Hello,

We make benchtop laboratory analysers, sold and serviced through dealers. For the next model we need an OEM syringe pump module: a motor-driven 5 mL syringe with 30 mm of stroke and a four-port selector valve, run by serial commands. We expect to take 1,500 a year.

The valve joins the syringe to an inlet or an outlet. The fourth port lets us flush either line past the syringe. Tubes have 1/4-28 UNF flat-bottomed fittings. We need up to 238 mL/min, 0.68 MPa when dispensing, increments of 2 µL or finer, and 250 ms from one port to the next. The pump must notice a jam or a lost dose and report it.

It carries water, buffers, dilute acids and alkalis, bleach and alcohols at 15 to 40 °C, with no metal or rubber in the liquid path. Dealers' technicians change the syringe at the customer's bench, so this must need no tools.

The bays in our frame are fixed: 45 mm wide and 130 mm high, side by side. Height-adjustable lugs above and below each take two M3 screws, 36 mm apart. Behind its front face the pump may reach 130 mm, without our cable, and ahead of it 35 mm. Please stay under 1.2 kg, as one bracket carries several pumps.

The host gives 24 V DC, 1.5 A at most, through a 15-pin D connector at the rear, with RS-232, RS-485 and CAN on it. Up to fifteen pumps share one bus, so each needs its own address.

We aim to buy at about 400 dollars each. At our volume we would rather not pay for tooling that takes years to earn back.

Regards,
Purchasing and Engineering

---

**What 5 mL at 0.68 MPa asks**

Five millilitres in 30 mm need a bore of 14.57 mm, or 166.7 mm². Pressure gives 166.7 × 0.68 = 113 N. I allow 18 N for seal drag and 7 N for speeding up, so the drive must push 138 N. I rate it at 200 N and limit the stall to 210 N.

The flow of 238 mL/min is 23.8 mm/s. Filling pulls the other way: a full vacuum gives 17 N, and with drag that is 35 N.

**Folding the drive into a 130 mm bay**

The valve sits above the syringe with its motor straight behind it, which takes 42 mm of height. A plunger motor in line with its screw would need 42 (valve motor) + 7.5 (shelf) + 53 (travel room) + 9.5 (shelf) + 34 (motor) = 146 mm, before any coupling. That is too tall. So the motor stands behind the screw, under the upper shelf, and drives it by a belt. This uses depth, of which there is more.

Both motors are 42 mm square. Two 1.5 mm covers outside them make 45 mm, which leaves no play in the bay. Covers of 1 mm would fit, but the screws' countersinks are 1 mm deep and would leave a knife edge. I keep 1.5 mm sheet and cut a window and a notch in each side, so that the motors stand in the openings. The body is 44.4 mm wide.

**A screw that the motor can turn at 714 rpm**

A 2 mm lead with two equal 16-tooth pulleys gives 0.01 mm for each of the motor's 200 full steps, or 1.67 µL. Top speed is 23.8 / 2 × 60 = 714 rpm, where I expect about 0.085 N m from the motor.

The load asks 138 × 2 / 2π = 44 N mm without losses. A plain 8 × 2 screw is about 37 % efficient and would need 0.12 N m, so it stalls. A ball screw leaves enough for 210 N at the plunger.

Dispensing presses the screw down into a 625 bearing in the lower shelf. Filling lifts it with 35 N. Three nested wave washers at the upper bearing hold it down with 60 N, so it doesn't shift when the plunger reverses.

**Pushing a plunger 39 mm away from the screw**

The syringe stands ahead of the front plate and the screw behind it, 39 mm apart. At a stall the guide carries 210 × 39 = 8.2 N m.

Round shafts held in the shelves are the cheap choice. Even in the full 130 mm they leave 130 − 42 (valve motor) − 15 (belt) − 17 (shelves) − 30 (stroke) = 26 mm for a bush. Plunger and screw act 39 mm apart, so each end of the bush bears 138 × 39 / 26 = 207 N. At a friction of 0.2 the two ends add 83 N, and the total of 221 N exceeds the stall limit.

A size 9 ball rail with a long block allows about 18.6 N m and also stops the carriage from turning. Both shelves are notched, so that its 39.9 mm block can pass them. The rail sits on its own plate, dowelled to the front plate.

The ball nut has 0.1 mm of play a side in the carriage. It finds the screw's line before its four screws are tightened, and then carries thrust only.

**A valve that seals and still turns**

A soft conical plug turns in a hard body. PTFE for both would let the ports' threads creep, so the body is PPSU and only the plug is PTFE. The plug's L-shaped passage joins two neighbouring ports.

A wave spring presses it in with (14.3 − 7.1) × 7.7 = 55 N, about 1.6 MPa on the cone. The highest pressure at a stall is (210 − 18) / 166.7 = 1.15 MPa. After 1.4 mm of wear the spring still gives 45 N. It also lets the plug back out when it warms and grows more than its seat.

With a taper of 15° a side and a friction of 0.1, the cone asks 0.1 × 55 / sin 15° × 3.6 mm = 0.077 N m. The sliding shim under the spring adds 0.029. The motor gives 0.18 N m at 360°/s, so it drives the plug directly. A floating stem between motor and plug takes up their misalignment.

At 360°/s a quarter turn takes 90 / 360 = 0.25 s, with nothing over for starting and stopping. So the valve turns at 450°/s. With 25 ms each for starting and stopping, a quarter turn takes 90 / 450 + 0.025 = 0.225 s. Speeding up a rotor of about 60 g cm² adds 0.002 N m, which makes 0.108 N m in all. Even if the motor's torque fell as fast as the speed rises, 0.18 × 360 / 450 = 0.144 N m would be left.

**Changing a syringe by hand**

The syringe screws up into the valve finger-tight, until a steel collar seats. The collar takes the thrust, at 210 / 46.9 mm² = 4.5 MPa in a stall, and fixes the syringe's height. A knurled thumb screw holds the plunger in the carriage's arm.

The cap is steel, but a PTFE liner runs through it to the port's floor. The O-rings at the cap, port and plunger tip all lie behind PTFE, so liquid touches only glass, PTFE and PPSU.

**Material and process at 1,500 a year**

Frame and carriage are milled 6061. The front plate holds about 47 cm³: 0.13 kg in aluminium and 0.37 kg in steel, which would take the pump past 1.2 kg. Covers, discs and retainer are laser-cut. Small round parts are turned from bar.

The price aim decides the valve body. A mould at an assumed 15,000 dollars adds 10 dollars to each pump of the first year, for a body small enough to turn. So it is turned and tapped from rod, with its main bores in one chucking.

**Electronics without moving wires**

One board, shaped like a C round the plunger motor, carries both drivers, the controller, the three links and the rear plug. A rotary switch with 16 positions sets the address, and is turned with a small screwdriver through a window in the rear wall. The board's chips aren't drawn.

Notched discs on the motors' rear shafts run in slot sensors soldered to the board. The plunger's disc has 20 notches, one for each 0.1 mm of travel, and shows a stall. The valve's has four, one of them wide. Eight short leads join the motors to the board, and since both motors stand still, none flexes.

The plunger's disc turns with the motor, so it can't notice a slipped or broken belt. After each emptying the controller therefore runs the plunger gently onto the cap's liner, and reports a count that is off. One slipped tooth shifts the plunger by 2 / 16 = 0.125 mm, which is more than a notch. With a broken belt the motor runs on past the count.

**Building it and reaching it again**

- The rail plate, with rail and carriage, goes onto the front plate. Lower shelf, screw, upper bearing and upper shelf follow.
- The carriage is run up, and the nut's screws are tightened through four holes in the upper shelf.
- The plunger motor hangs in slots that give 1 mm each way to tighten the belt. The valve motor follows.
- The board goes in with the main cover, its sensors passing over the discs. The motors are plugged in from the far side, and the side cover closes it.
- The valve goes on with two screws from the front, then the syringe.

For service, the side cover comes off with five screws.

**Check against the brief**

The arm's guard and the stronger lower bearing named below are still missing from the model that follows. They hold up the release, as does the open question on the valve's fittings.

- Bay 45 × 130 mm: met by the body, 44.4 × 127 mm, with the standoffs' heads 0.05 mm proud of one side. Not met by fittings in the side and top ports.
- Reach: met, 114.5 mm behind the front face over the plug and its locks, and 28 mm ahead over the thumb screw.
- Lugs: met, M3 at 36 mm. The threads are only 3 mm deep, as those in the top must stay clear of the valve motor's bolts.
- Mass under 1.2 kg: likely but not shown, 1.0 to 1.1 kg by estimate. A pump must be weighed before release.
- 5 mL, 30 mm: met. At the top the arm clears the barrel's end ring by 0.5 mm. With 200 N behind it, it would crush a finger there, so safety at the arm is not met. Its path needs a guard that opens by hand and stops the plunger motor through a switch, within the 35 − 28 = 7 mm left ahead of the thumb screw. Its shape round arm and barrel, its catch and the switch have to be worked out. A pin on the guard could reach a switch on the board through the 85 − 77 = 8 mm between rail plate and valve motor, once the front plate has a hole for it.
- Increment: met, 1.67 µL a full step.
- 0.68 MPa and 238 mL/min: met by calculation for the motor and screw, 138 N asked and 200 N rated, but not for the lower bearing, which must be replaced (see below). Filling thick liquids at full speed is to be tested.
- 250 ms between ports: met by calculation, 225 ms at 450°/s. The valve motor's torque at that speed is to be tested.
- Jam and lost-dose detection: to be tested. The stall force is set by motor current and needs a load cell. A dose lost to the belt is reported only after the next emptying, and that check costs a little time.
- Port threads, and no metal or rubber in the liquid path: met, 1/4-28 UNF with a flat floor 13.5 − 6.2 = 7.3 mm down, and only glass, PTFE and PPSU touch the liquid.
- Named liquids, 15 to 40 °C: to be tested. PPSU doesn't bear ketones or chlorinated solvents.
- Syringe change without tools: met. A tool on the cap could strip the plastic thread.
- 24 V, 1.5 A, three links and fifteen addresses: to be tested.
- Price: not costed, so the 400 dollars are open until parts and assembly are quoted at 1,500 a year. The turned valve body, sheet covers and cable-free sensors serve it.

Three more weak spots stay open. There is no brake, so with the supply off, pressure may push the plunger back: can your analyser bear that, or must I add a brake? The lower bearing is a radial type that carries 138 + 60 = 198 N of thrust, and 270 N in a stall. Handbooks allow small ones a quarter of their static rating, here about 0.17 kN. An angular-contact bearing must replace it, and its life needs a test. The plug wears, and how long its 1.4 mm of take-up lasts must be tested too. A fourth holds up the release too: fittings in the side ports have only 9 mm to the bay's edge, and the one in the top port has hardly more above it, so tube routing ahead of the bays must be agreed. A fitting's head and the tube's bend need more than that: can you leave a free bay between pumps and room above them, or may forward-facing ports reach past your 35 mm?

design.py (build123d, millimetres) builds the pieces and their assembly, and ends with product, the parts list, where each made piece names the folder of its shop programs. Its other words: bodies: what moves as one, the first standing still; joins: how the copies of a body hold; joints: a tree, each at 0 in the pose drawn; flexible: thin and springy; stops: copies that meet at the end of a range; couples: gears, screws, belts and cables; springs: their two ends; cables: drawn only; order: each copy with the way it comes from, and how far; show: about six seconds of the product at work; set: formed after fitting; part_of: the larger machine; in_place: wound, tied or threaded where it sits; yearly: how many are made in a year; spec: the ratings, loads, sizes and flows of such a product; aside: pushed off its place meanwhile; drives: what moves each axis; tools: tool points with their payload; unit: two parts of one bought reducer or screw. Part 1 of 3:

FILE: design.py
"""OEM syringe pump module with 30 mm of stroke, a four-port valve and a 5 mL syringe.

x runs from the front face to the rear, z is up. The plunger stands at the bottom of its stroke.
"""

import math

from build123d import *


# Outline
LENGTH, WIDTH, HEIGHT = 110, 44.4, 127
STROKE = 30
SHEET = 1.5  # both covers
INSIDE = WIDTH / 2 - SHEET  # half the room between the covers
EDGE = 0.3  # broken edges
LEAD_IN = 0.4  # at the mouths of seats

# Threads as (diameter, pitch, tap drill), and clearance holes
M2, M2_5, M3, M4 = (2, 0.4, 1.6), (2.5, 0.45, 2.05), (3, 0.5, 2.5), (4, 0.7, 3.3)
PORT_THREAD = (6.35, 0.907, 5.5)  # 1/4-28 UNF, flat-bottomed fluid port
LOCK_THREAD = (2.85, 0.635, 2.25)  # 4-40 UNC of a D-sub screw lock
CLEAR_M2, CLEAR_M2_5, CLEAR_M3 = 2.4, 2.7, 3.4
HEAD_BORE, HEAD_BORE_DEEP = 6.2, 3.2  # counterbore for an M3 cap screw
DRILL_POINT = 118

# Axes
VALVE_Z = 106
SYRINGE_X = -12.5
MOTOR_X = 64.5
RAIL_X, BELT_CENTRES, BELT_ANGLE = 23, 40, 13  # the screw stands beside the rail
SCREW_X = MOTOR_X - BELT_CENTRES * math.cos(math.radians(BELT_ANGLE))
SCREW_Y = BELT_CENTRES * math.sin(math.radians(BELT_ANGLE))

# Stepper motors, NEMA 17 flange
MOTOR_SIDE, MOTOR_L, MOTOR_FRONT, MOTOR_REAR = 42, 34, 8.3, 9.4
MOTOR_CAP_ROUND, MOTOR_STACK_ROUND, MOTOR_BLEND, STACK_BLEND = 54.5, 50.5, 2, 0.8
SEAM_W, SEAM_DEEP = 0.8, 0.2  # down the middle of two sides of the stack
MOTOR_PITCH, MOTOR_PILOT, MOTOR_PILOT_H, MOTOR_TAP_DEEP = 31, 22, 2, 4.5
SHAFT_D, SHAFT_FLAT = 5, 2  # the flat lies SHAFT_FLAT from the axis
PLUNGER_SHAFT_L, VALVE_SHAFT_L, REAR_SHAFT_L = 21, 7, 6  # within 0.5
MOTOR_BOLT_SINK = 4  # the valve motor's four bolts go in from behind
LEAD_Y, LEAD_D, LEAD_PITCH, GROMMET = 16.5, 1.2, 1.5, (8, 3.5, 1.5)
MOTOR_HOLES = [(a * MOTOR_PITCH / 2, b * MOTOR_PITCH / 2) for a in (-1, 1) for b in (-1, 1)]

# Front plate
PLATE_T = 11
SLOT_W, SLOT_LOW, SLOT_HIGH, SLOT_R = 16, 3, 62.5, 2.2
REBATE_X, REBATE_TOP, REBATE_R = 8, 84.8, 2.2
SPIGOT_SEAT = 15.03  # centres the valve
PILOT_SEAT, PILOT_SEAT_DEEP = 22.05, 2.2  # NEMA 17 pilot
VENT_Y, VENT_W, VENT_DEEP = 8.5, 4.2, 2.2  # airs the coupling's room through the top face
DRAIN_LOW, DRAIN_DEEP = 90, 7  # drains the coupling's room, under the valve's body
MOUNT_Y, MOUNT_END = 18, 7.5  # M3 mounting holes in top, bottom and sides
MOUNT_TOP_DEEP, MOUNT_SIDE_DEEP = 3, 3.8  # short of the motor's bolts
TAP_DEEP, EAR_TAP_DEEP = 6, 7  # blind holes that take a screw

# Shelves behind the plate; each is notched for the guide's block and tied to the rail plate
LOWER_T, LOWER_END, LOWER_EAR_Y, LOWER_EAR_TOP = 9.5, 43, 13.5, 18.7
UPPER_Z, UPPER_T, UPPER_END, UPPER_EAR_TOP = 62.5, 7.5, 86, 17
EAR_T, SHELF_R = 5, 2
ACCESS_D = 3.2  # a straight driver passes the upper shelf over each screw of the ball nut
EAR_WEB, EAR_POCKET_Z, EAR_POCKET_HALF, EAR_POCKET_R = 2.1, 72.4, 4.5, 1.6  # the upper ear's screw heads are sunk out of that driver's way
SHELF_NOTCH_X, LOWER_NOTCH_Y, LOWER_NOTCH_R, UPPER_NOTCH_Y, UPPER_NOTCH_R = 35.2, -4.4, 2.2, -0.5, 1.6
OUTER_SCREW_Y, INNER_SCREW_Y, LOWER_SCREW_Z, UPPER_SCREW_Z, TIE_X = 17, 3.5, 15.5, 75.5, 38.2
DOWEL_D, DOWEL_L, DOWEL_Y, DOWEL_HOLE_DEEP = 3, 8, 11, 4.2
DOWEL_TIGHT, DOWEL_FREE, DOWEL_DRILL, DOWEL_DRILL_DEEP = 2.98, 3.02, 2.85, 4.8
BELT_TAKE_UP = 1  # the plunger motor slides so far each way
PILOT_SLOT_W = 22.1
COVER_TAP_DEEP, TIE_TAP_DEEP = 5.4, 6.5

# Miniature ball rail of size 9, with the long block, lightly preloaded
RAIL_L, RAIL_W, RAIL_H, RAIL_WAIST, RAIL_LOW = 75, 9, 6.5, 7.4, 2
RAIL_HOLES, RAIL_PITCH, RAIL_HOLE, RAIL_HEAD, RAIL_SINK = 4, 20, 3.5, 6, 3.5
BLOCK_W, BLOCK_L, BLOCK_STEEL_L, BLOCK_H, BLOCK_GAP = 20, 39.9, 29.9, 10, 2
BLOCK_PITCH, BLOCK_TAP_DEEP, BLOCK_Z = (16, 15), 3, 24
RAIL_Z, RAIL_TOP = RAIL_LOW + RAIL_L / 2, RAIL_LOW + RAIL_L

# Rail plate, along the near side; the rail lies against its groove's front flank, and the upper shelf on a ledge
RAIL_PLATE_T, RAIL_PLATE_BACK, TAB_END, UPPER_TAB_Z, TAB_R = 6, 36, 42, 61.5, 3.2
RAIL_GROOVE_W, RAIL_GROOVE_DEEP = 10, 0.5
RAIL_BOLT_Z, RAIL_DOWEL_Z = (20, 55), (13, 73)
WALL_Y = RAIL_PLATE_T - INSIDE
RAIL_Y = WALL_Y - RAIL_GROOVE_DEEP

# Screw and bearings
SCREW_D, SCREW_LEAD, SCREW_FOOT, SCREW_TOP, JOURNAL_D = 8, 2, 1, 83.5, 5.005
BEARING_OD, BEARING_W, BEARING_RING, BEARING_GAP = 16, 5, 8.5, 0.05  # 625
BEARING_SEAT, BEARING_SHOULDER, PULLEY_ROOM = 16.01, 12.6, 13.6
PLAY_SHIM = (15.9, 10, 0.2)  # picked from 0.1 to 0.3, so that the retainer clamps the outer ring
LOWER_SEAT_DEEP = BEARING_W + PLAY_SHIM[2]
WAVE_OD, WAVE_ID, WAVE_T, WAVE_H = 15.6, 12.8, 0.2, 0.9  # free height 1.9
WAVE_WASHERS = 3  # nested, they hold the screw down with 60 N; filling pulls it up with 35 N at most
UPPER_SEAT_DEEP = BEARING_W + WAVE_H + (WAVE_WASHERS - 1) * WAVE_T
LOCK_NUT_AF, LOCK_NUT_H, LOCK_NUT_PITCH = 8, 2.5, 0.5
RETAINER_D, RETAINER_EAR_D, RETAINER_T, RETAINER_SCREW_R, RETAINER_ANGLE = 19, 7, 3, 11.5, 25
NUT_D, NUT_L, NUT_FLANGE_D, NUT_FLANGE_T, NUT_FLATS, NUT_PCD = 14, 16, 27, 4, 18, 21
NUT_HOLES = [(NUT_PCD / 2 * math.cos(math.radians(a)), NUT_PCD / 2 * math.sin(math.radians(a))) for a in (30, 150, 210, 330)]

# Belt drive, 2 mm round-tooth profile
BELT_PITCH, BELT_W, BELT_BACK, BELT_LAND = 2, 6, 0.38, 0.26
BELT_TOOTH = [(0.2, 0.7), (0.45, 0.45), (0.58, 0)]
PULLEY_TEETH, PULLEY_OD, PULLEY_GROOVE_W, PULLEY_GROOVE_DEEP = 16, 9.68, 1.3, 0.75
PULLEY_D, PULLEY_HUB_L, PULLEY_FLANGE_T, PULLEY_FACE = 13, 5, 1, 7
PULLEY_SUNK = 0.4  # the hubs dip into the shelf, so that a new belt passes flat under the valve motor
PULLEY_Z = UPPER_Z + UPPER_T - PULLEY_SUNK  # here the shafts' flats end, and stop the pulleys' D bores
PULLEY_SCREW_L, SET_SCREW_L = 3, 4
BELT_Z = PULLEY_Z + PULLEY_HUB_L + PULLEY_FLANGE_T + PULLEY_FACE / 2
BELT_TEETH = round(2 * BELT_CENTRES / BELT_PITCH) + PULLEY_TEETH

# Carriage with its arm
ARM_W, ARM_FRONT, ARM_LOW, ARM_TOP, ARM_R, ARM_ROOT_R = 12, -20.5, 4.5, 13.5, 2, 2
WEB_W, WEB_FRONT, WEB_TOP, FLARE_X, BLEND_R = 15, 0.5, 30.5, -4.5, 6.5  # the web clears the slot's end by 1.2 at full stroke
WEB_BACK, WEB_BACK_R = 10, 2.2
CHEEK_T, CHEEK_FRONT, CHEEK_BACK, CHEEK_LOW, CHEEK_TOP = 4.2, 11.5, 34.2, 10, 36  # lies on the guide's block
BUTTON_HEAD_BORE, BUTTON_HEAD_DEEP = 6, 1.7  # counterbore for an M3 button head
LUG_SIDE, LUG_BACK, LUG_LOW, LUG_TOP, LUG_R = 18, 38, 19.5, 25.5, 2  # carries the ball nut
NUT_SEAT, BUTTON_SEAT = 14.2, 7.6  # the nut lines itself up with the screw before it is tightened
CHEEK_Y, SHOULDER_X = RAIL_Y + BLOCK_H, RAIL_X - BLOCK_W / 2
LUG_Y = CHEEK_Y + CHEEK_T
THUMB_Z = 9.5

# Covers
COVER_FRONT, NOTCH_X, NOTCH_Z = 8.3, 46, 84.5
COVER_CORNER_R, NOTCH_R, TIP_R, BEND_R = 2.5, 2, 0.8, 1.5
WINDOW_X0, WINDOW_X1, WINDOW_Z0, WINDOW_Z1, WINDOW_R = 42, 86.5, 28, 63, 1.2
FLANGE_X, FASTENER_END = 100, 5.5
COVER_SCREWS = [(16, LOWER_T / 2), (16, UPPER_Z + UPPER_T / 2), (71.5, UPPER_Z + UPPER_T / 2)]
CLINCH_NUTS = [(103.8, z) for z in (FASTENER_END, HEIGHT - FASTENER_END)]
STANDOFFS = [(x, z) for x in (50.7, 97) for z in (FASTENER_END, HEIGHT - FASTENER_END)] + [(76, 77.2)]
COVER_HOLE, COVER_SINK, COVER_HEAD = 3.6, 5.6, 5  # a small head, which lies flush in thin sheet
CLINCH_HOLE, CLINCH_D, CLINCH_H, CLINCH_SHANK = 4.2, 6.3, 1.5, 0.9
STANDOFF_HEX, STANDOFF_HOLE = 4.8, 4.25  # self-clinching M3 standoff, in a plain sharp-edged hole of 4.22 +0.08
STANDOFF_D, STANDOFF_L, STANDOFF_TAP = 4.2, 6, 3.2
STANDOFF_FACE, STANDOFF_GRIP = 0.05, 0.04  # the head sinks itself into the sheet, which flows into a groove: drawn as its face and a tight neck
BOARD_SCREW_L, BOARD_WASHER = 5, (5.5, 0.7)

# Board and what stands on it
BOARD_T, BOARD_HOLE, BOARD_R = 1.6, 3.2, 1
BOARD_X0, BOARD_X1, BOARD_Z0, BOARD_Z1 = 46.8, 108, 1.6, 125.4
BAY_X, BAY_Z0, BAY_Z1 = 87.5, 27, 71.5  # the bay round motor and shelf
BOARD_Y = STANDOFF_L - WIDTH / 2
PARTS_Y = BOARD_Y + BOARD_T
DSUB_Z, DSUB_L, DSUB_H, DSUB_DEEP, DSUB_LOCKS = 49, 39.2, 12.6, 12.7, 33.3  # DA-15 plug
DSUB_SHELL, DSUB_SHELL_L, DSUB_CUTOUT, DSUB_LOCK_HOLE = (26, 9.2), 6, (27.2, 10.2), 3.1
DSUB_PITCH, DSUB_ROWS = 2.77, 2.84
DSUB_Y, DSUB_PEG_X = PARTS_Y + DSUB_H / 2, LENGTH - SHEET - 9.5
SWITCH_Z, SWITCH_WINDOW = 92, (14, 10)  # address switch
SWITCH_DEEP, SWITCH_SIDE, SWITCH_DIAL = 7, 9.6, 6.5
SOCKET_SIZE, SOCKET_PITCH, PLUG_TOP = (12.4, 5.8, 7), 2.5, 9.8  # JST XH, four ways
VALVE_SOCKET, PLUNGER_SOCKET = (66, VALVE_Z), (MOTOR_X, 9)
CONTACT_GRIP = 0.04  # plugs and jumpers are so much tight
SENSOR_SIZE, SENSOR_GAP, SENSOR_FLOOR = (5, 4.2, 5.2), 2, 1.2
HEADER, HEADER_PITCH, HEADER_WAYS, HEADER_PIN, HEADER_BASE, JUMPER_H = (82.3, 121.8), 2.54, 8, 0.64, 2.5, 6

# Code discs on the motors' rear shafts
HUB_D, HUB_L, HUB_GAP, HUB_PILOT_D, SHAFT_SEAT = 14, 6, 1, 5.2, 5.02
HUB_SCREW_R, HUB_SCREW_ANGLE = 4.75, 65  # to each side of the first notch, so that a disc fits one way only
HUB_FLOOR = HUB_GAP + HUB_L - REAR_SHAFT_L  # the shaft's end stops the hub
HUB_SET_Z = (HUB_FLOOR + HUB_L) / 2
DISC_D, DISC_T, DISC_HOLE, DISC_ROOT_R = 25, 0.5, 5.3, 9
STEP_NOTCHES, NOTCH_W, HOME_NOTCH_W = 20, 1.6, 4
DISC_BEHIND = MOTOR_L + HUB_GAP + HUB_L + DISC_T / 2  # from the motor's flange to the disc's middle

# Valve; its pieces are measured forward from the plate's face
VALVE_D, VALVE_L, VALVE_EDGE, VALVE_SCREW = 28.5, 20, 0.6, 8
PORT_AT = -SYRINGE_X
PORT_SPOT_D, PORT_SPOT_R, PORT_FLOOR_R, PORT_THREAD_END_R, PASSAGE = 8.5, 13.5, 6.2, 7.6, 1.5
SYRINGE_SPOT_D, SYRINGE_SPOT_R = 10.4, 13.2  # the lowest port's spot face takes the syringe's thrust
SLEEVE_D, SLEEVE_HOLE, SLEEVE_SEAT, SLEEVE_SUNK, SLEEVE_EDGE = 4, 3.97, 4.05, 1, 0.15  # round the two screws
PLUG_D, PLUG_TAPER, PLUG_BACK, CONE_FROM, PLUG_FRONT = 7, 15, 7, 9.5, 15.5
PLUG_PASSAGE, PLUG_PASSAGE_AT = 2, 12.25  # wide, and behind the ports, as the plug beds in
CHAMBER_D, TAKE_UP, SEAT_END = 13.2, 1.4, 17.5  # the plug can follow wear and creep so far
CHAMBER_L = PLUG_BACK + TAKE_UP
WEEP_D, WEEP_ANGLE = 1.2, 135  # two holes, down to the far side, keep both ends of the cone free of pressure and of old liquid
WEEPS = [(7.65, 6.2), (16.6, 1.8)]  # their place on the axis, and the radius to which they are drilled
GLAND_THREAD, GLAND_TAP_TO, GLAND_DRILL_TO = (16, 0.75, 15.25), 6.5, 7.7  # M16 x 0.75 of the retainer
GLAND_L, GLAND_THREAD_TO, GLAND_RELIEF_D, GLAND_RELIEF_TO = 7.5, 6.1, 15, 2.2
COLLAR_D, COLLAR_SEAT, COLLAR_L, SPIGOT_D, SPIGOT_L = 17, 17.05, 1, 15, 5.5  # the spigot enters 2.1 before the blade
GLAND_BORE, GLAND_WEB_FROM, GLAND_WEB_TO, WEB_BORE = 13, -2.6, -1.4, 8.3
SPANNER_HOLE, SPANNER_R, SPANNER_HOLES = 1.5, 5.6, 4  # for the pin spanner
STEM_END, BLADE_ROOT, STEM_FLANGE_D, STEM_FLANGE_T = -1.2, 3.2, 12.8, 0.8  # the flange floats in the retainer's bore
STEM_PILOT_D = 8.3  # centres the spring
BLADE_T, BLADE_SLOT, BLADE_LEAD, TONGUE_D, TONGUE_L, PLUG_SLOT_DEEP = 2.1, 2.2, 0.5, 7.6, 2.2, 2.4
BLADE_OFFSET = 0.8  # blade, tongue and their slots lie off the axis, so that the plug meets the motor one way only
BLADE_ANGLE = 90  # the blade stands across the tongue, as in an Oldham coupling
SHIM_T = 0.5
SPRING_OD, SPRING_ID, SPRING_T, SPRING_FREE, SPRING_TURNS, SPRING_RATE = 12.5, 8.5, 0.25, 14.3, 22, 7.7
SPRING_FOOT, SPRING_SEAT = GLAND_WEB_TO + SHIM_T, PLUG_BACK - STEM_FLANGE_T
SPRING_H = SPRING_SEAT - SPRING_FOOT  # 55 N and 1220 MPa in the spring; on the cone 1.63 MPa new and 1.31 fully worn, against 0.68 rated and 1.15 at a stall

# Valve coupling: a hub on the motor's shaft, and a slotted nose that reaches into the valve's spring
COUPLING_GAP = 0.8  # set with a feeler gauge from the motor's boss, so that the shaft's length doesn't count
END_PLAY = 1  # from the coupling to the shaft's end, the retainer's web, and the blade's tip and root
COUPLING_D, NOSE_D = 12, 7.5
COUPLING_X = PLATE_T - MOTOR_PILOT_H - COUPLING_GAP
COUPLING_HUB_L, COUPLING_L = COUPLING_X + GLAND_WEB_FROM - END_PLAY, COUPLING_X + BLADE_ROOT - END_PLAY
COUPLING_BORE_L, COUPLING_SLOT_DEEP = COUPLING_X - PLATE_T + VALVE_SHAFT_L + END_PLAY, BLADE_ROOT - STEM_END
COUPLING_SET_Z = COUPLING_HUB_L / 2

# Syringe, 5 mL in 30 mm
BORE, BARREL_D, BARREL_STEP_D, BARREL_Z, BARREL_L = 14.57, 18.5, 16.8, 44.5, 40
BOND_D = 16.85  # glued seats of cap and ring
TICKS, TICK_W, TICK_DEEP = 10, 0.25, 0.12
RING_H, RING_LIP, RING_LIP_D = 2, 0.5, 15
CAP_Z, CAP_D, CAP_H, CAP_NECK_D = 81, 19.5, 6.5, 5
CAP_COLLAR_D, CAP_COLLAR_T = 10, 0.9  # seats on the valve's spot face: 2.8 MPa on a rated stroke and 4.5 at a stall
CAP_RELIEF_L, CAP_BORE = 1, 3.05
CAP_END_D, CAP_END_L = 5.3, 1  # a plain nose and its chamfer pass the port's last, unfinished turns, so that the collar seats freely
FLARE_T, PORT_RING_D, PORT_CORD, PORT_RING_ROOM = 0.4, 3, 1, 0.75  # O-ring 3 x 1 of 90 Shore A behind the flare, squeezed 25 %: about 38 N
CAP_SHOULDER = VALVE_Z - SYRINGE_SPOT_R - CAP_Z
CAP_THREAD_FROM, CAP_TOP = CAP_SHOULDER + CAP_RELIEF_L, VALVE_Z - PORT_FLOOR_R - FLARE_T - PORT_RING_ROOM - CAP_Z
CAP_THREAD_TO = CAP_TOP - CAP_END_L
SEAL_PLUG_D = BORE + 0.04  # only centres the seal, as the glass is thin at its end
SEAL_PLUG_L, SEAL_T, SEAL_BOSS_D, SEAL_STEM_D, SEAL_CRUSH = 1, 0.5, 13, 3, 0.04
CORD, CAP_RING_D, CAP_RING_ROOM = 1.5, 14, 1.2  # O-ring 14 x 1.5, squeezed 20 %
SEAL_Z = BARREL_Z + BARREL_L - SEAL_PLUG_L
SEAL_L = VALVE_Z - PORT_FLOOR_R + SEAL_CRUSH - SEAL_Z
CAP_SOCKET_L = BARREL_Z + BARREL_L + SEAL_T + CAP_RING_ROOM - CAP_Z

# Plunger
TIP_D, TIP_L, TIP_WAIST_D, TIP_LIP = 14.54, 8, 14.1, 2
LAND_D, LAND_Z, LAND_W, TIP_NOSE_D = BORE + 0.08, 4.4, 1.4, 14.4
TIP_BORE, TIP_BORE_L, CATCH_D, CATCH_L = 12.6, 6, 11.6, 1.5
TIP_RING_D, TIP_GROOVE_D, TIP_GROOVE_W = 10, 10.1, 2  # O-ring 10 x 1.5 behind the land, squeezed 17 %
TIP_LEAD_L, TIP_LEAD_ANGLE, TIP_LEAD_R = 1.3, 20, 0.3  # lead-in for that O-ring with rounded edges, to ISO 3601-2
TIP_LEAD = TIP_LEAD_L * math.tan(math.radians(TIP_LEAD_ANGLE))
TIP_Z = SEAL_Z - STROKE - TIP_L
HEAD_D, HEAD_T, HEAD_SPIGOT_D = 14.2, 1.5, 12.55
BUTTON_D, BUTTON_Z, BUTTON_L = 7.5, 6, 8
BUTTON_GROOVE_D, BUTTON_GROOVE_W = 6, 2.8
ROD_D, ROD_Z = 5.5, BUTTON_Z + BUTTON_L
ROD_L = TIP_Z - HEAD_T - ROD_Z
ROD_STUD_L, ROD_RELIEF_D, ROD_RELIEF_L = 5.5, 2.3, 1
THUMB_HEAD_D, THUMB_HEAD_L, THUMB_EDGE, THUMB_L, THUMB_COLLAR_D, THUMB_COLLAR_L = 13, 5, 0.6, 12.5, 6, 1
THUMB_DOG_D, THUMB_DOG_L, THUMB_RELIEF_D, THUMB_RELIEF_L = 2.5, 0.9, 3, 1.2
THUMB_SHANK_L = THUMB_L - THUMB_HEAD_L - THUMB_COLLAR_L
THUMB_TIP_X = SYRINGE_X - BUTTON_GROOVE_D / 2

# The way that a piece's own z points
TO_REAR, TO_FRONT, TO_FAR, TO_NEAR, DOWN = Rot(0, 90, 0), Rot(0, -90, 0), Rot(-90, 0, 0), Rot(90, 0, 0), Rot(180, 0, 0)
UP = (Align.CENTER, Align.CENTER, Align.MIN)
HANGING = (Align.CENTER, Align.CENTER, Align.MAX)

# Hole patterns
SIDES = (-1, 1)
LOWER_SCREWS = [(OUTER_SCREW_Y, LOWER_SCREW_Z)]
UPPER_SCREWS = [(y, UPPER_SCREW_Z) for y in (INNER_SCREW_Y, OUTER_SCREW_Y)]
LOWER_DOWELS = [(DOWEL_Y, LOWER_T / 2)]
TIE_SCREWS = [(TIE_X, z) for z in (LOWER_T / 2, UPPER_Z + UPPER_T / 2)]
RAIL_BOLTS, RAIL_DOWELS = ([(WALL_Y - RAIL_PLATE_T / 2, z) for z in heights] for heights in (RAIL_BOLT_Z, RAIL_DOWEL_Z))
RAIL_SCREWS = [(RAIL_X, RAIL_Z + (k - (RAIL_HOLES - 1) / 2) * RAIL_PITCH) for k in range(RAIL_HOLES)]
BLOCK_HOLES = [(a * BLOCK_PITCH[0] / 2, b * BLOCK_PITCH[1] / 2) for a in SIDES for b in SIDES]
BLOCK_SCREWS = [(RAIL_X + across, BLOCK_Z + along) for along, across in BLOCK_HOLES]
DOWELS = LOWER_DOWELS + RAIL_DOWELS
VALVE_MOTOR_BOLTS = [(y, VALVE_Z + z) for y, z in MOTOR_HOLES]
VALVE_SCREWS = [(s * VALVE_SCREW, VALVE_Z + s * VALVE_SCREW) for s in SIDES]
SIDE_MOUNTS = [(PLATE_T / 2, z) for z in (MOUNT_END, HEIGHT - MOUNT_END)]
END_MOUNTS = [(PLATE_T / 2, s * MOUNT_Y) for s in SIDES]
RETAINER_SCREWS = [(SCREW_X + s * RETAINER_SCREW_R * math.cos(math.radians(RETAINER_ANGLE)),
                    SCREW_Y + s * RETAINER_SCREW_R * math.sin(math.radians(RETAINER_ANGLE))) for s in SIDES]
BACK_THREADS = VALVE_MOTOR_BOLTS + LOWER_SCREWS + RAIL_BOLTS


def plug_d(z):
    """Diameter of the valve's conical seat."""
    return PLUG_D + 2 * (PORT_AT - z) * math.tan(math.radians(PLUG_TAPER))


def drill_depth(thread, deep):
    """Full-size depth of the tap drill under a blind thread."""
    return deep + 1.6 * thread[1]


def point_length(d):
    return d / 2 / math.tan(math.radians(DRILL_POINT / 2))


def half_section(outside, inside=(), plane=Plane.XZ):
    """Half the section of a turned piece, from its (diameter, z) outside and inside, both rising."""
    inside = inside or [(0, outside[0][1]), (0, outside[-1][1])]
    with BuildSketch(plane) as section:
        with BuildLine():
            Polyline(*[(d / 2, z) for d, z in [*outside, *inside[::-1]]], close=True)
        make_face()
    return section.sketch


def rounded_outline(corners, plane=Plane.XY):
    """A face from its corners (u, v, radius)."""
    with BuildSketch(plane) as outline:
        with BuildLine():
            Polyline(*[c[:2] for c in corners], close=True)
        make_face()
        for u, v, radius in corners:
            if radius:
                fillet(outline.vertices().sort_by_distance((u, v, 0))[0], radius)
    return outline.sketch


def tapped_hole(thread, deep):
    """The room of a blind thread with its tap drill, below z = 0."""
    d, _, core = thread
    end = drill_depth(thread, deep)
    with BuildPart() as room:
        revolve(half_section([(0, -end - point_length(core)), (core, -end), (core, -deep), (d, -deep), (d, -EDGE), (d + 2 * EDGE, 0)], [(0, 0)]), Axis.Z)
    return room.part


def seat(d, deep, lead_in=LEAD_IN):
    """The room of a bored seat with its lead-in, below z = 0."""
    with BuildPart() as room:
        revolve(half_section([(d, -deep), (d, -lead_in), (d + 2 * lead_in, 0)]), Axis.Z)
    return room.part


def dowel_hole(d):
    """The room of a blind reamed hole, below z = 0."""
    end = DOWEL_DRILL_DEEP
    with BuildPart() as room:
        revolve(half_section([(0, -end - point_length(DOWEL_DRILL)), (DOWEL_DRILL, -end), (DOWEL_DRILL, -DOWEL_HOLE_DEEP), (d, -DOWEL_HOLE_DEEP), (d, -EDGE), (d + 2 * EDGE, 0)], [(0, 0)]), Axis.Z)
    return room.part


def countersunk_hole(d, sink):
    """The room of a countersunk hole through a cover, below z = 0."""
    with BuildPart() as room:
        revolve(half_section([(d, -SHEET), (d, (d - sink) / 2), (sink, 0)]), Axis.Z)
    return room.part


# ---------------------------------------------------------------- frame

def make_front_plate():
    with BuildPart() as plate:
        Box(PLATE_T, WIDTH, HEIGHT, align=(Align.MIN, Align.CENTER, Align.MIN))
        chamfer(plate.faces().sort_by(Axis.X)[0].edges(), EDGE)
        with BuildSketch(Plane.YZ):  # slot for the arm
            with Locations((0, (SLOT_LOW + SLOT_HIGH) / 2)):
                RectangleRounded(SLOT_W, SLOT_HIGH - SLOT_LOW, SLOT_R)
        extrude(amount=PLATE_T, mode=Mode.SUBTRACT)
        rebate = [(REBATE_X, -1, 0), (PLATE_T + 1, -1, 0), (PLATE_T + 1, REBATE_TOP, 0), (REBATE_X, REBATE_TOP, REBATE_R)]
        for side in SIDES:  # the covers lie flush in these
            extrude(rounded_outline(rebate, Plane.XZ.offset(side * INSIDE)), amount=SHEET, dir=(0, -side, 0), mode=Mode.SUBTRACT)
        with BuildSketch(Plane.YZ.offset(PLATE_T)):  # vent groove
            with Locations((VENT_Y, HEIGHT)):
                SlotCenterToCenter(2 * (HEIGHT - VALVE_Z), VENT_W, rotation=90)
        extrude(amount=-VENT_DEEP, mode=Mode.SUBTRACT)
        with BuildSketch(Plane.YZ):  # drain
            with Locations((0, (DRAIN_LOW + VALVE_Z) / 2)):
                SlotOverall(VALVE_Z - DRAIN_LOW, VENT_W, rotation=90)
        extrude(amount=DRAIN_DEEP, mode=Mode.SUBTRACT)
        with Locations(Pos(PLATE_T, 0, VALVE_Z) * TO_REAR):
            add(seat(PILOT_SEAT, PILOT_SEAT_DEEP), mode=Mode.SUBTRACT)
        with Locations(Pos(0, 0, VALVE_Z) * TO_FRONT):
            add(seat(SPIGOT_SEAT, PLATE_T), mode=Mode.SUBTRACT)
        with Locations(*[Pos(PLATE_T, y, z) * TO_REAR for y, z in BACK_THREADS]):
            add(tapped_hole(M3, TAP_DEEP), mode=Mode.SUBTRACT)
        with Locations(*[Pos(PLATE_T, y, z) * TO_REAR for y, z in UPPER_SCREWS]):
            add(tapped_hole(M3, EAR_TAP_DEEP), mode=Mode.SUBTRACT)
        with Locations(*[Pos(PLATE_T, y, z) * TO_REAR for y, z in DOWELS]):
            add(dowel_hole(DOWEL_TIGHT), mode=Mode.SUBTRACT)
        with Locations(*[Pos(0, y, z) * TO_FRONT for y, z in VALVE_SCREWS]):
            add(tapped_hole(M2_5, TAP_DEEP), mode=Mode.SUBTRACT)
            add(seat(SLEEVE_SEAT, SLEEVE_SUNK, EDGE), mode=Mode.SUBTRACT)
        with Locations(*[Pos(x, s * WIDTH / 2, z) * way for x, z in SIDE_MOUNTS for s, way in zip(SIDES, (TO_NEAR, TO_FAR))]):
            add(tapped_hole(M3, MOUNT_SIDE_DEEP), mode=Mode.SUBTRACT)
        with Locations(*[Pos(x, y, HEIGHT) for x, y in END_MOUNTS], *[Pos(x, y, 0) * DOWN for x, y in END_MOUNTS]):
            add(tapped_hole(M3, MOUNT_TOP_DEEP), mode=Mode.SUBTRACT)
    return plate.part


RAIL_PLATE_OUTLINE = [(PLATE_T, 0, 0), (TAB_END, 0, 0), (TAB_END, LOWER_T, SHELF_R), (RAIL_PLATE_BACK, LOWER_T, TAB_R), (RAIL_PLATE_BACK, UPPER_TAB_Z, TAB_R),
                      (TAB_END, UPPER_TAB_Z, SHELF_R), (TAB_END, RAIL_TOP, SHELF_R), (PLATE_T, RAIL_TOP, 0)]


def make_rail_plate():
    with BuildPart() as plate:
        extrude(rounded_outline(RAIL_PLATE_OUTLINE, Plane.XZ.offset(INSIDE)), amount=RAIL_PLATE_T, dir=(0, 1, 0))
        with Locations((RAIL_X - RAIL_W / 2, RAIL_Y, 0)):
            Box(RAIL_GROOVE_W, RAIL_GROOVE_DEEP, RAIL_TOP, align=Align.MIN, mode=Mode.SUBTRACT)
        with Locations((RAIL_X, RAIL_Y, UPPER_Z)):  # ledge
            Box(TAB_END - RAIL_X, RAIL_GROOVE_DEEP, RAIL_TOP - UPPER_Z, align=Align.MIN, mode=Mode.SUBTRACT)
        with Locations(*[Pos(x, -INSIDE, z) * TO_NEAR for x, z in RAIL_SCREWS]):
            Hole(M3[0] / 2)
        with Locations(*[Pos(x, -INSIDE, z) * TO_NEAR for x, z in COVER_SCREWS[:2]]):
            CounterSinkHole(M3[0] / 2, M3[0] / 2 + EDGE, counter_sink_angle=90)
        with Locations(*[Pos(x, -INSIDE, z) * TO_NEAR for x, z in TIE_SCREWS]):
            CounterBoreHole(CLEAR_M3 / 2, HEAD_BORE / 2, HEAD_BORE_DEEP)
        with Locations(*[Pos(PLATE_T, y, z) * TO_FRONT for y, z in RAIL_BOLTS]):
            Hole(CLEAR_M3 / 2)
        with Locations(*[Pos(PLATE_T, y, z) * TO_FRONT for y, z in RAIL_DOWELS]):
            add(dowel_hole(DOWEL_FREE), mode=Mode.SUBTRACT)
    return plate.part


def shelf_outline(end, near):
    return [(PLATE_T, near, 0), (end, near, SHELF_R), (end, INSIDE, SHELF_R), (PLATE_T, INSIDE, 0)]


def corner_notch(corner, open_to, radius, z=0):
    """What a cutter takes off a corner of a piece: the rectangle from its rounded inner corner to a point outside."""
    (x0, y0), (x1, y1) = corner, open_to
    return rounded_outline([(x0, y0, radius), (x1, y0, 0), (x1, y1, 0), (x0, y1, 0)], Plane.XY.offset(z))


FRONT_NEAR = (PLATE_T, -INSIDE)
LOWER_NOTCH = (SHELF_NOTCH_X, LOWER_NOTCH_Y)
UPPER_NOTCHES = [(SHELF_NOTCH_X, UPPER_NOTCH_Y), (TAB_END + UPPER_NOTCH_R, RAIL_Y)]


def make_lower_shelf():
    with BuildPart() as shelf:
        extrude(rounded_outline(shelf_outline(LOWER_END, WALL_Y)), amount=LOWER_T, dir=(0, 0, 1))
        extrude(corner_notch(LOWER_NOTCH, FRONT_NEAR, LOWER_NOTCH_R), amount=LOWER_T, dir=(0, 0, 1), mode=Mode.SUBTRACT)
        with Locations((PLATE_T, LOWER_EAR_Y, 0)):
            Box(EAR_T, INSIDE - LOWER_EAR_Y, LOWER_EAR_TOP, align=Align.MIN)
        with Locations((SCREW_X, SCREW_Y, LOWER_T)):
            add(seat(BEARING_SEAT, LOWER_SEAT_DEEP), mode=Mode.SUBTRACT)
            Hole(BEARING_SHOULDER / 2)
        with Locations(*[Pos(x, y, 0) * DOWN for x, y in RETAINER_SCREWS]):
            CounterBoreHole(CLEAR_M3 / 2, HEAD_BORE / 2, HEAD_BORE_DEEP)
        with Locations(*[Pos(PLATE_T, y, z) * TO_FRONT for y, z in LOWER_SCREWS]):
            Hole(CLEAR_M3 / 2, EAR_T)
        with Locations(*[Pos(PLATE_T, y, z) * TO_FRONT for y, z in LOWER_DOWELS]):
            add(dowel_hole(DOWEL_FREE), mode=Mode.SUBTRACT)
        with Locations(Pos(TIE_X, WALL_Y, LOWER_T / 2) * TO_NEAR):
            add(tapped_hole(M3, TIE_TAP_DEEP), mode=Mode.SUBTRACT)
        with Locations(*[Pos(x, INSIDE, z) * TO_FAR for x, z in COVER_SCREWS[:1]]):
            add(tapped_hole(M3, COVER_TAP_DEEP), mode=Mode.SUBTRACT)
    return shelf.part


UPPER_COVER_THREADS = [(1, *COVER_SCREWS[1]), (1, *COVER_SCREWS[2]), (-1, *COVER_SCREWS[2])]  # side, x and z; the first runs out into an access hole
EAR_POCKETS = [((PLATE_T + EAR_WEB, y - side * EAR_POCKET_HALF), (PLATE_T + EAR_T + 1, edge))  # inner corner and open corner; a rib stays between the two
               for (y, _), side, edge in zip(UPPER_SCREWS, SIDES, (UPPER_NOTCH_Y, INSIDE))]


def make_upper_shelf():
    motor_screws = [(MOTOR_X + x, y) for x, y in MOTOR_HOLES]
    with BuildPart() as shelf:
        extrude(rounded_outline(shelf_outline(UPPER_END, -INSIDE)), amount=UPPER_T, dir=(0, 0, 1))
        for corner in UPPER_NOTCHES:
            extrude(corner_notch(corner, FRONT_NEAR, UPPER_NOTCH_R), amount=UPPER_T, dir=(0, 0, 1), mode=Mode.SUBTRACT)
        with Locations((PLATE_T, UPPER_NOTCH_Y, 0)):
            Box(EAR_T, INSIDE - UPPER_NOTCH_Y, UPPER_EAR_TOP, align=Align.MIN)
        with Locations(Pos(SCREW_X, SCREW_Y, 0) * DOWN):
            add(seat(BEARING_SEAT, UPPER_SEAT_DEEP), mode=Mode.SUBTRACT)
            Hole(PULLEY_ROOM / 2)
        for pocket in EAR_POCKETS:
            extrude(corner_notch(*pocket, EAR_POCKET_R, EAR_POCKET_Z - UPPER_Z), amount=UPPER_EAR_TOP, dir=(0, 0, 1), mode=Mode.SUBTRACT)
        with Locations(*[(SCREW_X + x, SCREW_Y + y) for x, y in NUT_HOLES]):
            Hole(ACCESS_D / 2)
        with BuildSketch():  # slots, to tighten the belt
            with Locations((MOTOR_X, 0)):
                SlotCenterToCenter(2 * BELT_TAKE_UP, PILOT_SLOT_W)
            with Locations(*motor_screws):
                SlotCenterToCenter(2 * BELT_TAKE_UP, CLEAR_M3)
        extrude(amount=UPPER_T, mode=Mode.SUBTRACT)
        with BuildSketch(Plane.XY.offset(UPPER_T)):
            with Locations(*motor_screws):
                SlotCenterToCenter(2 * BELT_TAKE_UP, HEAD_BORE)
        extrude(amount=-HEAD_BORE_DEEP, mode=Mode.SUBTRACT)
        with Locations(*[Pos(PLATE_T, y, z - UPPER_Z) * TO_FRONT for y, z in UPPER_SCREWS]):
            Hole(CLEAR_M3 / 2, EAR_T)
        with Locations(Pos(TIE_X, RAIL_Y, UPPER_T / 2) * TO_NEAR):
            add(tapped_hole(M3, TIE_TAP_DEEP), mode=Mode.SUBTRACT)
        with Locations(*[Pos(x, s * INSIDE, z - UPPER_Z) * (TO_FAR if s > 0 else TO_NEAR) for s, x, z in UPPER_COVER_THREADS]):
            add(tapped_hole(M3, TAP_DEEP), mode=Mode.SUBTRACT)
    return shelf.part


def retainer_outline():
    """A lozenge: the ring on the bearing, with tangents to an ear at each end."""
    angle = math.acos((RETAINER_D - RETAINER_EAR_D) / 2 / RETAINER_SCREW_R)
    on_ring, on_ear = ((x + d / 2 * math.cos(angle), d / 2 * math.sin(angle)) for x, d in ((0, RETAINER_D), (RETAINER_SCREW_R, RETAINER_EAR_D)))
    with BuildSketch() as outline:
        with BuildLine():
            for s in SIDES:
                ThreePointArc((on_ring[0], s * on_ring[1]), (0, s * RETAINER_D / 2), (-on_ring[0], s * on_ring[1]))
                ThreePointArc((s * on_ear[0], on_ear[1]), (s * (RETAINER_SCREW_R + RETAINER_EAR_D / 2), 0), (s * on_ear[0], -on_ear[1]))
                for t in SIDES:
                    Line((s * on_ring[0], t * on_ring[1]), (s * on_ear[0], t * on_ear[1]))
        make_face()
        Circle(BEARING_SHOULDER / 2, mode=Mode.SUBTRACT)
    return outline.sketch


def make_bearing_retainer():
    with BuildPart() as retainer:
        extrude(retainer_outline(), amount=RETAINER_T, dir=(0, 0, 1))
        with Locations(*[(s * RETAINER_SCREW_R, 0, RETAINER_T) for s in SIDES]):
            Hole(M3[0] / 2)
    return retainer.part


ARM_HALF = [(ARM_FRONT, ARM_W / 2, ARM_R), (FLARE_X, ARM_W / 2, BLEND_R), (WEB_FRONT, WEB_W / 2, BLEND_R)]
CARRIAGE_OUTLINE = [*[(x, -y, r) for x, y, r in ARM_HALF], (LUG_BACK, -WEB_W / 2, 0), (LUG_BACK, LUG_SIDE, LUG_R),
                    (SHOULDER_X, LUG_SIDE, LUG_R), (SHOULDER_X, WEB_W / 2, 0), *ARM_HALF[::-1]]
LUG_ROOT, LUG_CORNER = (WEB_BACK, LUG_Y), (LUG_BACK, LUG_SIDE)


def make_carriage():
    """Arm and web reach through the plate; behind it a cheek lies on the guide's block, and a lug takes the nut."""
    side_view = [(ARM_FRONT, ARM_LOW, 0), (WEB_BACK, ARM_LOW, 0), (WEB_BACK, CHEEK_LOW, 0), (LUG_BACK, CHEEK_LOW, 0), (LUG_BACK, LUG_TOP, 0),
                 (CHEEK_BACK, LUG_TOP, 0), (CHEEK_BACK, CHEEK_TOP, 0), (CHEEK_FRONT, CHEEK_TOP, 0), (CHEEK_FRONT, WEB_TOP, 0),
                 (WEB_FRONT, WEB_TOP, 0), (WEB_FRONT, ARM_TOP, ARM_ROOT_R), (ARM_FRONT, ARM_TOP, 0)]
    with BuildPart() as carriage:
        extrude(rounded_outline(CARRIAGE_OUTLINE), amount=CHEEK_TOP, dir=(0, 0, 1))
        extrude(rounded_outline(side_view, Plane.XZ), amount=LUG_SIDE, both=True, mode=Mode.INTERSECT)
        for z, way in ((LUG_TOP, 1), (LUG_LOW, -1)):  # room above and below the lug
            extrude(corner_notch(LUG_ROOT, LUG_CORNER, WEB_BACK_R, z), amount=CHEEK_TOP, dir=(0, 0, way), mode=Mode.SUBTRACT)
        with Locations((SHOULDER_X, CHEEK_Y, 0)):  # the block's seat, with the shoulder that squares it
            Box(LUG_BACK, WEB_W, CHEEK_TOP, align=(Align.MIN, Align.MAX, Align.MIN), mode=Mode.SUBTRACT)
        with Locations(*[Pos(x, LUG_Y, z) * TO_FAR for x, z in BLOCK_SCREWS]):
            CounterBoreHole(CLEAR_M3 / 2, BUTTON_HEAD_BORE / 2, BUTTON_HEAD_DEEP)
        with Locations((SCREW_X, SCREW_Y, LUG_TOP)):
            add(seat(NUT_SEAT, LUG_TOP - LUG_LOW), mode=Mode.SUBTRACT)
            with Locations(*NUT_HOLES):
                Hole(M3[0] / 2, LUG_TOP - LUG_LOW)
        with Locations((SYRINGE_X, 0, ARM_TOP)):
            add(seat(BUTTON_SEAT, ARM_TOP - BUTTON_Z, EDGE), mode=Mode.SUBTRACT)
        with Locations(Pos(ARM_FRONT, 0, THUMB_Z) * TO_FRONT):
            Cylinder(M4[0] / 2, SYRINGE_X - ARM_FRONT, align=HANGING, mode=Mode.SUBTRACT)
    return carriage.part


# ---------------------------------------------------------------- covers and board

def cover_side(end, end_r=0, plane=Plane.XY):
    """A side of the module in x and z, with the notch and the window that clear the motors."""
    outline = rounded_outline([(COVER_FRONT, 0, TIP_R), (end, 0, end_r), (end, HEIGHT, end_r), (NOTCH_X, HEIGHT, TIP_R),
                               (NOTCH_X, NOTCH_Z, NOTCH_R), (COVER_FRONT, NOTCH_Z, COVER_CORNER_R)])
    with BuildSketch(plane) as side:
        add(outline)
        with Locations(((WINDOW_X0 + WINDOW_X1) / 2, (WINDOW_Z0 + WINDOW_Z1) / 2)):
            RectangleRounded(WINDOW_X1 - WINDOW_X0, WINDOW_Z1 - WINDOW_Z0, WINDOW_R, mode=Mode.SUBTRACT)
    return side.sketch


def d_shape(size):
    """The outline of a D-sub shell: long along v, its wide side toward +u."""
    long, high = size
    lean = high * math.tan(math.radians(10))
    return rounded_outline([(high / 2, -long / 2 - 0.4, 2.5), (high / 2, long / 2 + 0.4, 2.5),
                            (-high / 2, long / 2 + 0.4 - lean, 2.5), (-high / 2, -long / 2 - 0.4 + lean, 2.5)])

def rear_openings(plane=Plane.XY):
    """In y and z: the DA-15 cut-out with its screw holes, and the address switch's window"""
    shell = d_shape(DSUB_CUTOUT)
    with BuildSketch(plane) as openings:
        with Locations((DSUB_Y, DSUB_Z)):
            add(shell)
            with GridLocations(1, DSUB_LOCKS, 1, 2):
                Circle(DSUB_LOCK_HOLE / 2)
        with Locations((PARTS_Y + SWITCH_WINDOW[1] / 2, SWITCH_Z)):
            RectangleRounded(SWITCH_WINDOW[1], SWITCH_WINDOW[0], WINDOW_R)
    return openings.sketch


def make_main_cover():
    bend_x, outer_r = LENGTH - SHEET - BEND_R, BEND_R + SHEET
    wrap = [(FLANGE_X, -WIDTH / 2, 0), (LENGTH, -WIDTH / 2, outer_r), (LENGTH, INSIDE, outer_r), (FLANGE_X, INSIDE, 0),
            (FLANGE_X, INSIDE - SHEET, 0), (LENGTH - SHEET, INSIDE - SHEET, BEND_R), (LENGTH - SHEET, -INSIDE, BEND_R), (FLANGE_X, -INSIDE, 0)]
    with BuildPart() as cover:
        extrude(cover_side(bend_x, plane=Plane.XZ.offset(INSIDE)), amount=SHEET, dir=(0, -1, 0))
        extrude(rounded_outline(wrap), amount=HEIGHT, dir=(0, 0, 1))  # rear wall and return flange
        extrude(rear_openings(Plane.YZ.offset(LENGTH)), amount=SHEET, dir=(-1, 0, 0), mode=Mode.SUBTRACT)
        with Locations(*[Pos(x, -WIDTH / 2, z) * TO_NEAR for x, z in COVER_SCREWS]):
            add(countersunk_hole(COVER_HOLE, COVER_SINK), mode=Mode.SUBTRACT)
        with Locations(*[Pos(x, -WIDTH / 2, z) * TO_NEAR for x, z in STANDOFFS]):
            Hole(STANDOFF_HOLE / 2, SHEET)
        with Locations(*[Pos(x, INSIDE, z) * TO_FAR for x, z in CLINCH_NUTS]):
            Hole(CLINCH_HOLE / 2, SHEET)
    return cover.part


def make_side_cover():
    """The far side; its window and screws mirror the near side's"""
    with BuildPart() as cover:
        extrude(cover_side(LENGTH, TIP_R), amount=SHEET, dir=(0, 0, 1))
        with Locations(*[Pos(x, z, 0) * DOWN for x, z in COVER_SCREWS + CLINCH_NUTS]):
            add(countersunk_hole(COVER_HOLE, COVER_SINK), mode=Mode.SUBTRACT)
    return cover.part


BOARD_OUTLINE = [(x, z, BOARD_R) for x, z in ((BOARD_X0, BOARD_Z0), (BOARD_X1, BOARD_Z0), (BOARD_X1, BOARD_Z1), (BOARD_X0, BOARD_Z1),
                                              (BOARD_X0, BAY_Z1), (BAY_X, BAY_Z1), (BAY_X, BAY_Z0), (BOARD_X0, BAY_Z0))]


def make_control_board():
    with BuildPart() as board:
        extrude(rounded_outline([(x, -z, r) for x, z, r in BOARD_OUTLINE]), amount=BOARD_T, dir=(0, 0, 1))
        pegs = [(DSUB_PEG_X, DSUB_Z + s * DSUB_LOCKS / 2) for s in SIDES]  # the plug's board locks
        with Locations(*[(x, -z, BOARD_T) for x, z in STANDOFFS + pegs]):
            Hole(BOARD_HOLE / 2)
    return board.part


# ---------------------------------------------------------------- valve

VALVE_OUTSIDE = [(VALVE_D - 2 * EDGE, 0), (VALVE_D, EDGE), (VALVE_D, VALVE_L - VALVE_EDGE), (VALVE_D - 2 * VALVE_EDGE, VALVE_L)]
VALVE_INSIDE = [(COLLAR_SEAT, 0), (COLLAR_SEAT, COLLAR_L), (GLAND_THREAD[0], COLLAR_L), (GLAND_THREAD[0], GLAND_TAP_TO), (GLAND_THREAD[2], GLAND_TAP_TO),
                (GLAND_THREAD[2], GLAND_DRILL_TO), (CHAMBER_D, GLAND_DRILL_TO), (CHAMBER_D, CHAMBER_L),
                (plug_d(CHAMBER_L), CHAMBER_L), (plug_d(SEAT_END), SEAT_END), (0, SEAT_END), (0, VALVE_L)]
PORT_ANGLES = (0, 90, 180, 270)  # top, inlet, syringe, outlet
SYRINGE_PORT = PORT_ANGLES[2]


def make_valve_body():
    port = half_section([(PASSAGE, 0), (PASSAGE, PORT_FLOOR_R), (PORT_THREAD[2], PORT_FLOOR_R), (PORT_THREAD[2], PORT_THREAD_END_R),
                         (PORT_THREAD[0], PORT_THREAD_END_R), (PORT_THREAD[0], PORT_SPOT_R), (PORT_SPOT_D, PORT_SPOT_R), (PORT_SPOT_D, VALVE_D)])
    with BuildPart() as port_room:
        revolve(port, Axis.Z)
    with BuildPart() as body:
        revolve(half_section(VALVE_OUTSIDE, VALVE_INSIDE), Axis.Z)
        with Locations(*[Rot(0, 0, a) * Pos(0, 0, PORT_AT) * TO_REAR for a in PORT_ANGLES]):
            add(port_room.part, mode=Mode.SUBTRACT)
        with Locations(Rot(0, 0, SYRINGE_PORT) * Pos(SYRINGE_SPOT_R, 0, PORT_AT) * TO_REAR):
            Cylinder(SYRINGE_SPOT_D / 2, VALVE_D, align=UP, mode=Mode.SUBTRACT)
        with Locations(*[Rot(0, 0, WEEP_ANGLE) * Pos(r, 0, z) * TO_REAR for z, r in WEEPS]):
            Cylinder(WEEP_D / 2, VALVE_D, align=UP, mode=Mode.SUBTRACT)
            Cone(0, WEEP_D / 2, point_length(WEEP_D), align=HANGING, mode=Mode.SUBTRACT)
        with Locations(*[(s * VALVE_SCREW, s * VALVE_SCREW, VALVE_L) for s in SIDES]):
            Hole(SLEEVE_HOLE / 2)
    return body.part


SLEEVE_OUTSIDE = [(SLEEVE_D - 2 * SLEEVE_EDGE, -SLEEVE_SUNK), (SLEEVE_D, SLEEVE_EDGE - SLEEVE_SUNK), (SLEEVE_D, VALVE_L - SLEEVE_EDGE), (SLEEVE_D - 2 * SLEEVE_EDGE, VALVE_L)]


def make_valve_sleeve():
    """Takes a screw's preload off the plastic body, bears the syringe's thrust over its whole length, and dowels the valve to the plate."""
    with BuildPart() as sleeve:
        revolve(half_section(SLEEVE_OUTSIDE), Axis.Z)
        Hole(CLEAR_M2_5 / 2)
    return sleeve.part


PLUG_OUTSIDE = [(plug_d(CONE_FROM), PLUG_BACK), (plug_d(CONE_FROM), CONE_FROM), (plug_d(PLUG_FRONT - EDGE), PLUG_FRONT - EDGE), (plug_d(PLUG_FRONT) - 2 * EDGE, PLUG_FRONT)]
PLUG_DRILLS = [(90, 1.2), (180, 0.2)]  # the L-shaped passage joins two neighbouring ports: angle, and depth past the axis


def make_valve_plug():
    with BuildPart() as plug:
        revolve(half_section(PLUG_OUTSIDE), Axis.Z)
        with Locations((0, BLADE_OFFSET, PLUG_BACK)):
            Box(2 * PLUG_D, BLADE_SLOT, PLUG_SLOT_DEEP, align=UP, mode=Mode.SUBTRACT)
        for angle, past in PLUG_DRILLS:
            with Locations(Rot(0, 0, angle) * Pos(-past, 0, PLUG_PASSAGE_AT) * TO_REAR):
                Cylinder(PLUG_PASSAGE / 2, PLUG_D, align=UP, mode=Mode.SUBTRACT)
                Cone(0, PLUG_PASSAGE / 2, point_length(PLUG_PASSAGE), align=HANGING, mode=Mode.SUBTRACT)
    return plug.part


TONGUE_END = PLUG_BACK + TONGUE_L
STEM_OUTSIDE = [(NOSE_D - 2 * EDGE, STEM_END), (NOSE_D, STEM_END + EDGE), (NOSE_D, BLADE_ROOT), (STEM_PILOT_D, BLADE_ROOT),
                (STEM_PILOT_D, SPRING_SEAT), (STEM_FLANGE_D, SPRING_SEAT), (STEM_FLANGE_D, PLUG_BACK), (TONGUE_D, PLUG_BACK),
                (TONGUE_D, TONGUE_END - EDGE), (TONGUE_D - 2 * EDGE, TONGUE_END)]
STEM_BLADES = {"tongue": (PLUG_BACK, TONGUE_END, EDGE, 0), "blade": (BLADE_ROOT, STEM_END, BLADE_LEAD, BLADE_ANGLE)}  # root, end, lead-in and angle


def make_valve_stem():
    with BuildPart() as stem:
        revolve(half_section(STEM_OUTSIDE), Axis.Z)
        for root, end, lead, angle in STEM_BLADES.values():
            for side in SIDES:
                flank, outside = BLADE_OFFSET + side * BLADE_T / 2, side * STEM_FLANGE_D
                cheek = [(flank, root, 0), (flank, end + math.copysign(lead, root - end), 0), (flank - side * lead, end, 0), (outside, end, 0), (outside, root, 0)]
                extrude(rounded_outline(cheek, Plane.YZ.rotated((0, 0, angle))), amount=STEM_FLANGE_D, both=True, mode=Mode.SUBTRACT)
    return stem.part


def make_thrust_shim():
    """Greased; it turns with the spring and slides on the retainer's web."""
    return ring(STEM_FLANGE_D, WEB_BORE, SHIM_T)


GLAND_OUTSIDE = [(SPIGOT_D - 2 * LEAD_IN, -SPIGOT_L), (SPIGOT_D, LEAD_IN - SPIGOT_L), (SPIGOT_D, 0), (COLLAR_D, 0), (COLLAR_D, COLLAR_L),
                 (GLAND_RELIEF_D, COLLAR_L), (GLAND_RELIEF_D, GLAND_RELIEF_TO), (GLAND_THREAD[0], GLAND_RELIEF_TO),
                 (GLAND_THREAD[0], GLAND_THREAD_TO - (GLAND_THREAD[0] - GLAND_RELIEF_D) / 2), (GLAND_RELIEF_D, GLAND_THREAD_TO),
                 (GLAND_RELIEF_D, GLAND_L - EDGE), (GLAND_RELIEF_D - 2 * EDGE, GLAND_L)]
GLAND_INSIDE = [(GLAND_BORE, -SPIGOT_L), (GLAND_BORE, GLAND_WEB_FROM), (WEB_BORE + 2 * EDGE, GLAND_WEB_FROM), (WEB_BORE, GLAND_WEB_FROM + EDGE),
                (WEB_BORE, GLAND_WEB_TO), (GLAND_BORE, GLAND_WEB_TO), (GLAND_BORE, GLAND_L - EDGE), (GLAND_BORE + 2 * EDGE, GLAND_L)]


def make_valve_retainer():
    """Screwed into the body up to its collar, it centres the stem, and keeps the spring in when the valve is off the pump."""
    with BuildPart() as retainer:
        revolve(half_section(GLAND_OUTSIDE, GLAND_INSIDE), Axis.Z)
        with PolarLocations(SPANNER_R, SPANNER_HOLES):
            Hole(SPANNER_HOLE / 2)
    return retainer.part


COUPLING_OUTSIDE = [(COUPLING_D - 2 * EDGE, 0), (COUPLING_D, EDGE), (COUPLING_D, COUPLING_HUB_L - EDGE), (COUPLING_D - 2 * EDGE, COUPLING_HUB_L),
                    (NOSE_D, COUPLING_HUB_L), (NOSE_D, COUPLING_L - EDGE), (NOSE_D - 2 * EDGE, COUPLING_L)]
COUPLING_INSIDE = [(SHAFT_SEAT + 2 * EDGE, 0), (SHAFT_SEAT, EDGE), (SHAFT_SEAT, COUPLING_BORE_L), (0, COUPLING_BORE_L), (0, COUPLING_L)]


def make_valve_coupling():
    with BuildPart() as coupling:
        revolve(half_section(COUPLING_OUTSIDE, COUPLING_INSIDE), Axis.Z)
        half = [(BLADE_SLOT / 2 + BLADE_LEAD, 0), (BLADE_SLOT / 2, BLADE_LEAD), (BLADE_SLOT / 2, COUPLING_SLOT_DEEP)]
        slot = [(BLADE_OFFSET + side * y, COUPLING_L - deep, 0) for side in SIDES for y, deep in half[::side]]
        extrude(rounded_outline(slot, Plane.YZ.rotated((0, 0, BLADE_ANGLE))), amount=COUPLING_D, both=True, mode=Mode.SUBTRACT)
        with Locations(Pos(0, 0, COUPLING_SET_Z) * TO_FAR):
            Cylinder(M3[0] / 2, COUPLING_D, align=UP, mode=Mode.SUBTRACT)
    return coupling.part


# ---------------------------------------------------------------- syringe

CAP_COLLAR_Z = CAP_SHOULDER - CAP_COLLAR_T
CAP_OUTSIDE = [(CAP_D - 2 * EDGE, 0), (CAP_D, EDGE), (CAP_D, CAP_H - LEAD_IN), (CAP_D - 2 * LEAD_IN, CAP_H), (CAP_NECK_D, CAP_H),
               (CAP_NECK_D, CAP_COLLAR_Z), (CAP_COLLAR_D, CAP_COLLAR_Z), (CAP_COLLAR_D, CAP_SHOULDER), (CAP_NECK_D, CAP_SHOULDER),
               (CAP_NECK_D, CAP_THREAD_FROM), (PORT_THREAD[0], CAP_THREAD_FROM), (PORT_THREAD[0], CAP_THREAD_TO - (PORT_THREAD[0] - CAP_END_D) / 2),
               (CAP_END_D, CAP_THREAD_TO), (CAP_END_D, CAP_TOP)]
CAP_INSIDE = [(BOND_D + 2 * EDGE, 0), (BOND_D, EDGE), (BOND_D, CAP_SOCKET_L), (CAP_BORE, CAP_SOCKET_L), (CAP_BORE, CAP_TOP)]


def make_syringe_cap():
    """Screwed in finger-tight, 0.3 N m at most, onto its collar, so that the thrust passes by the port's seal."""
    with BuildPart() as cap:
        revolve(half_section(CAP_OUTSIDE, CAP_INSIDE), Axis.Z)
    return cap.part


SEAL_FLANGE_TOP, SEAL_BOSS_TOP, FLARE_Z = SEAL_PLUG_L + SEAL_T, SEAL_PLUG_L + SEAL_T + CAP_RING_ROOM, CAP_Z + CAP_TOP + PORT_RING_ROOM - SEAL_Z
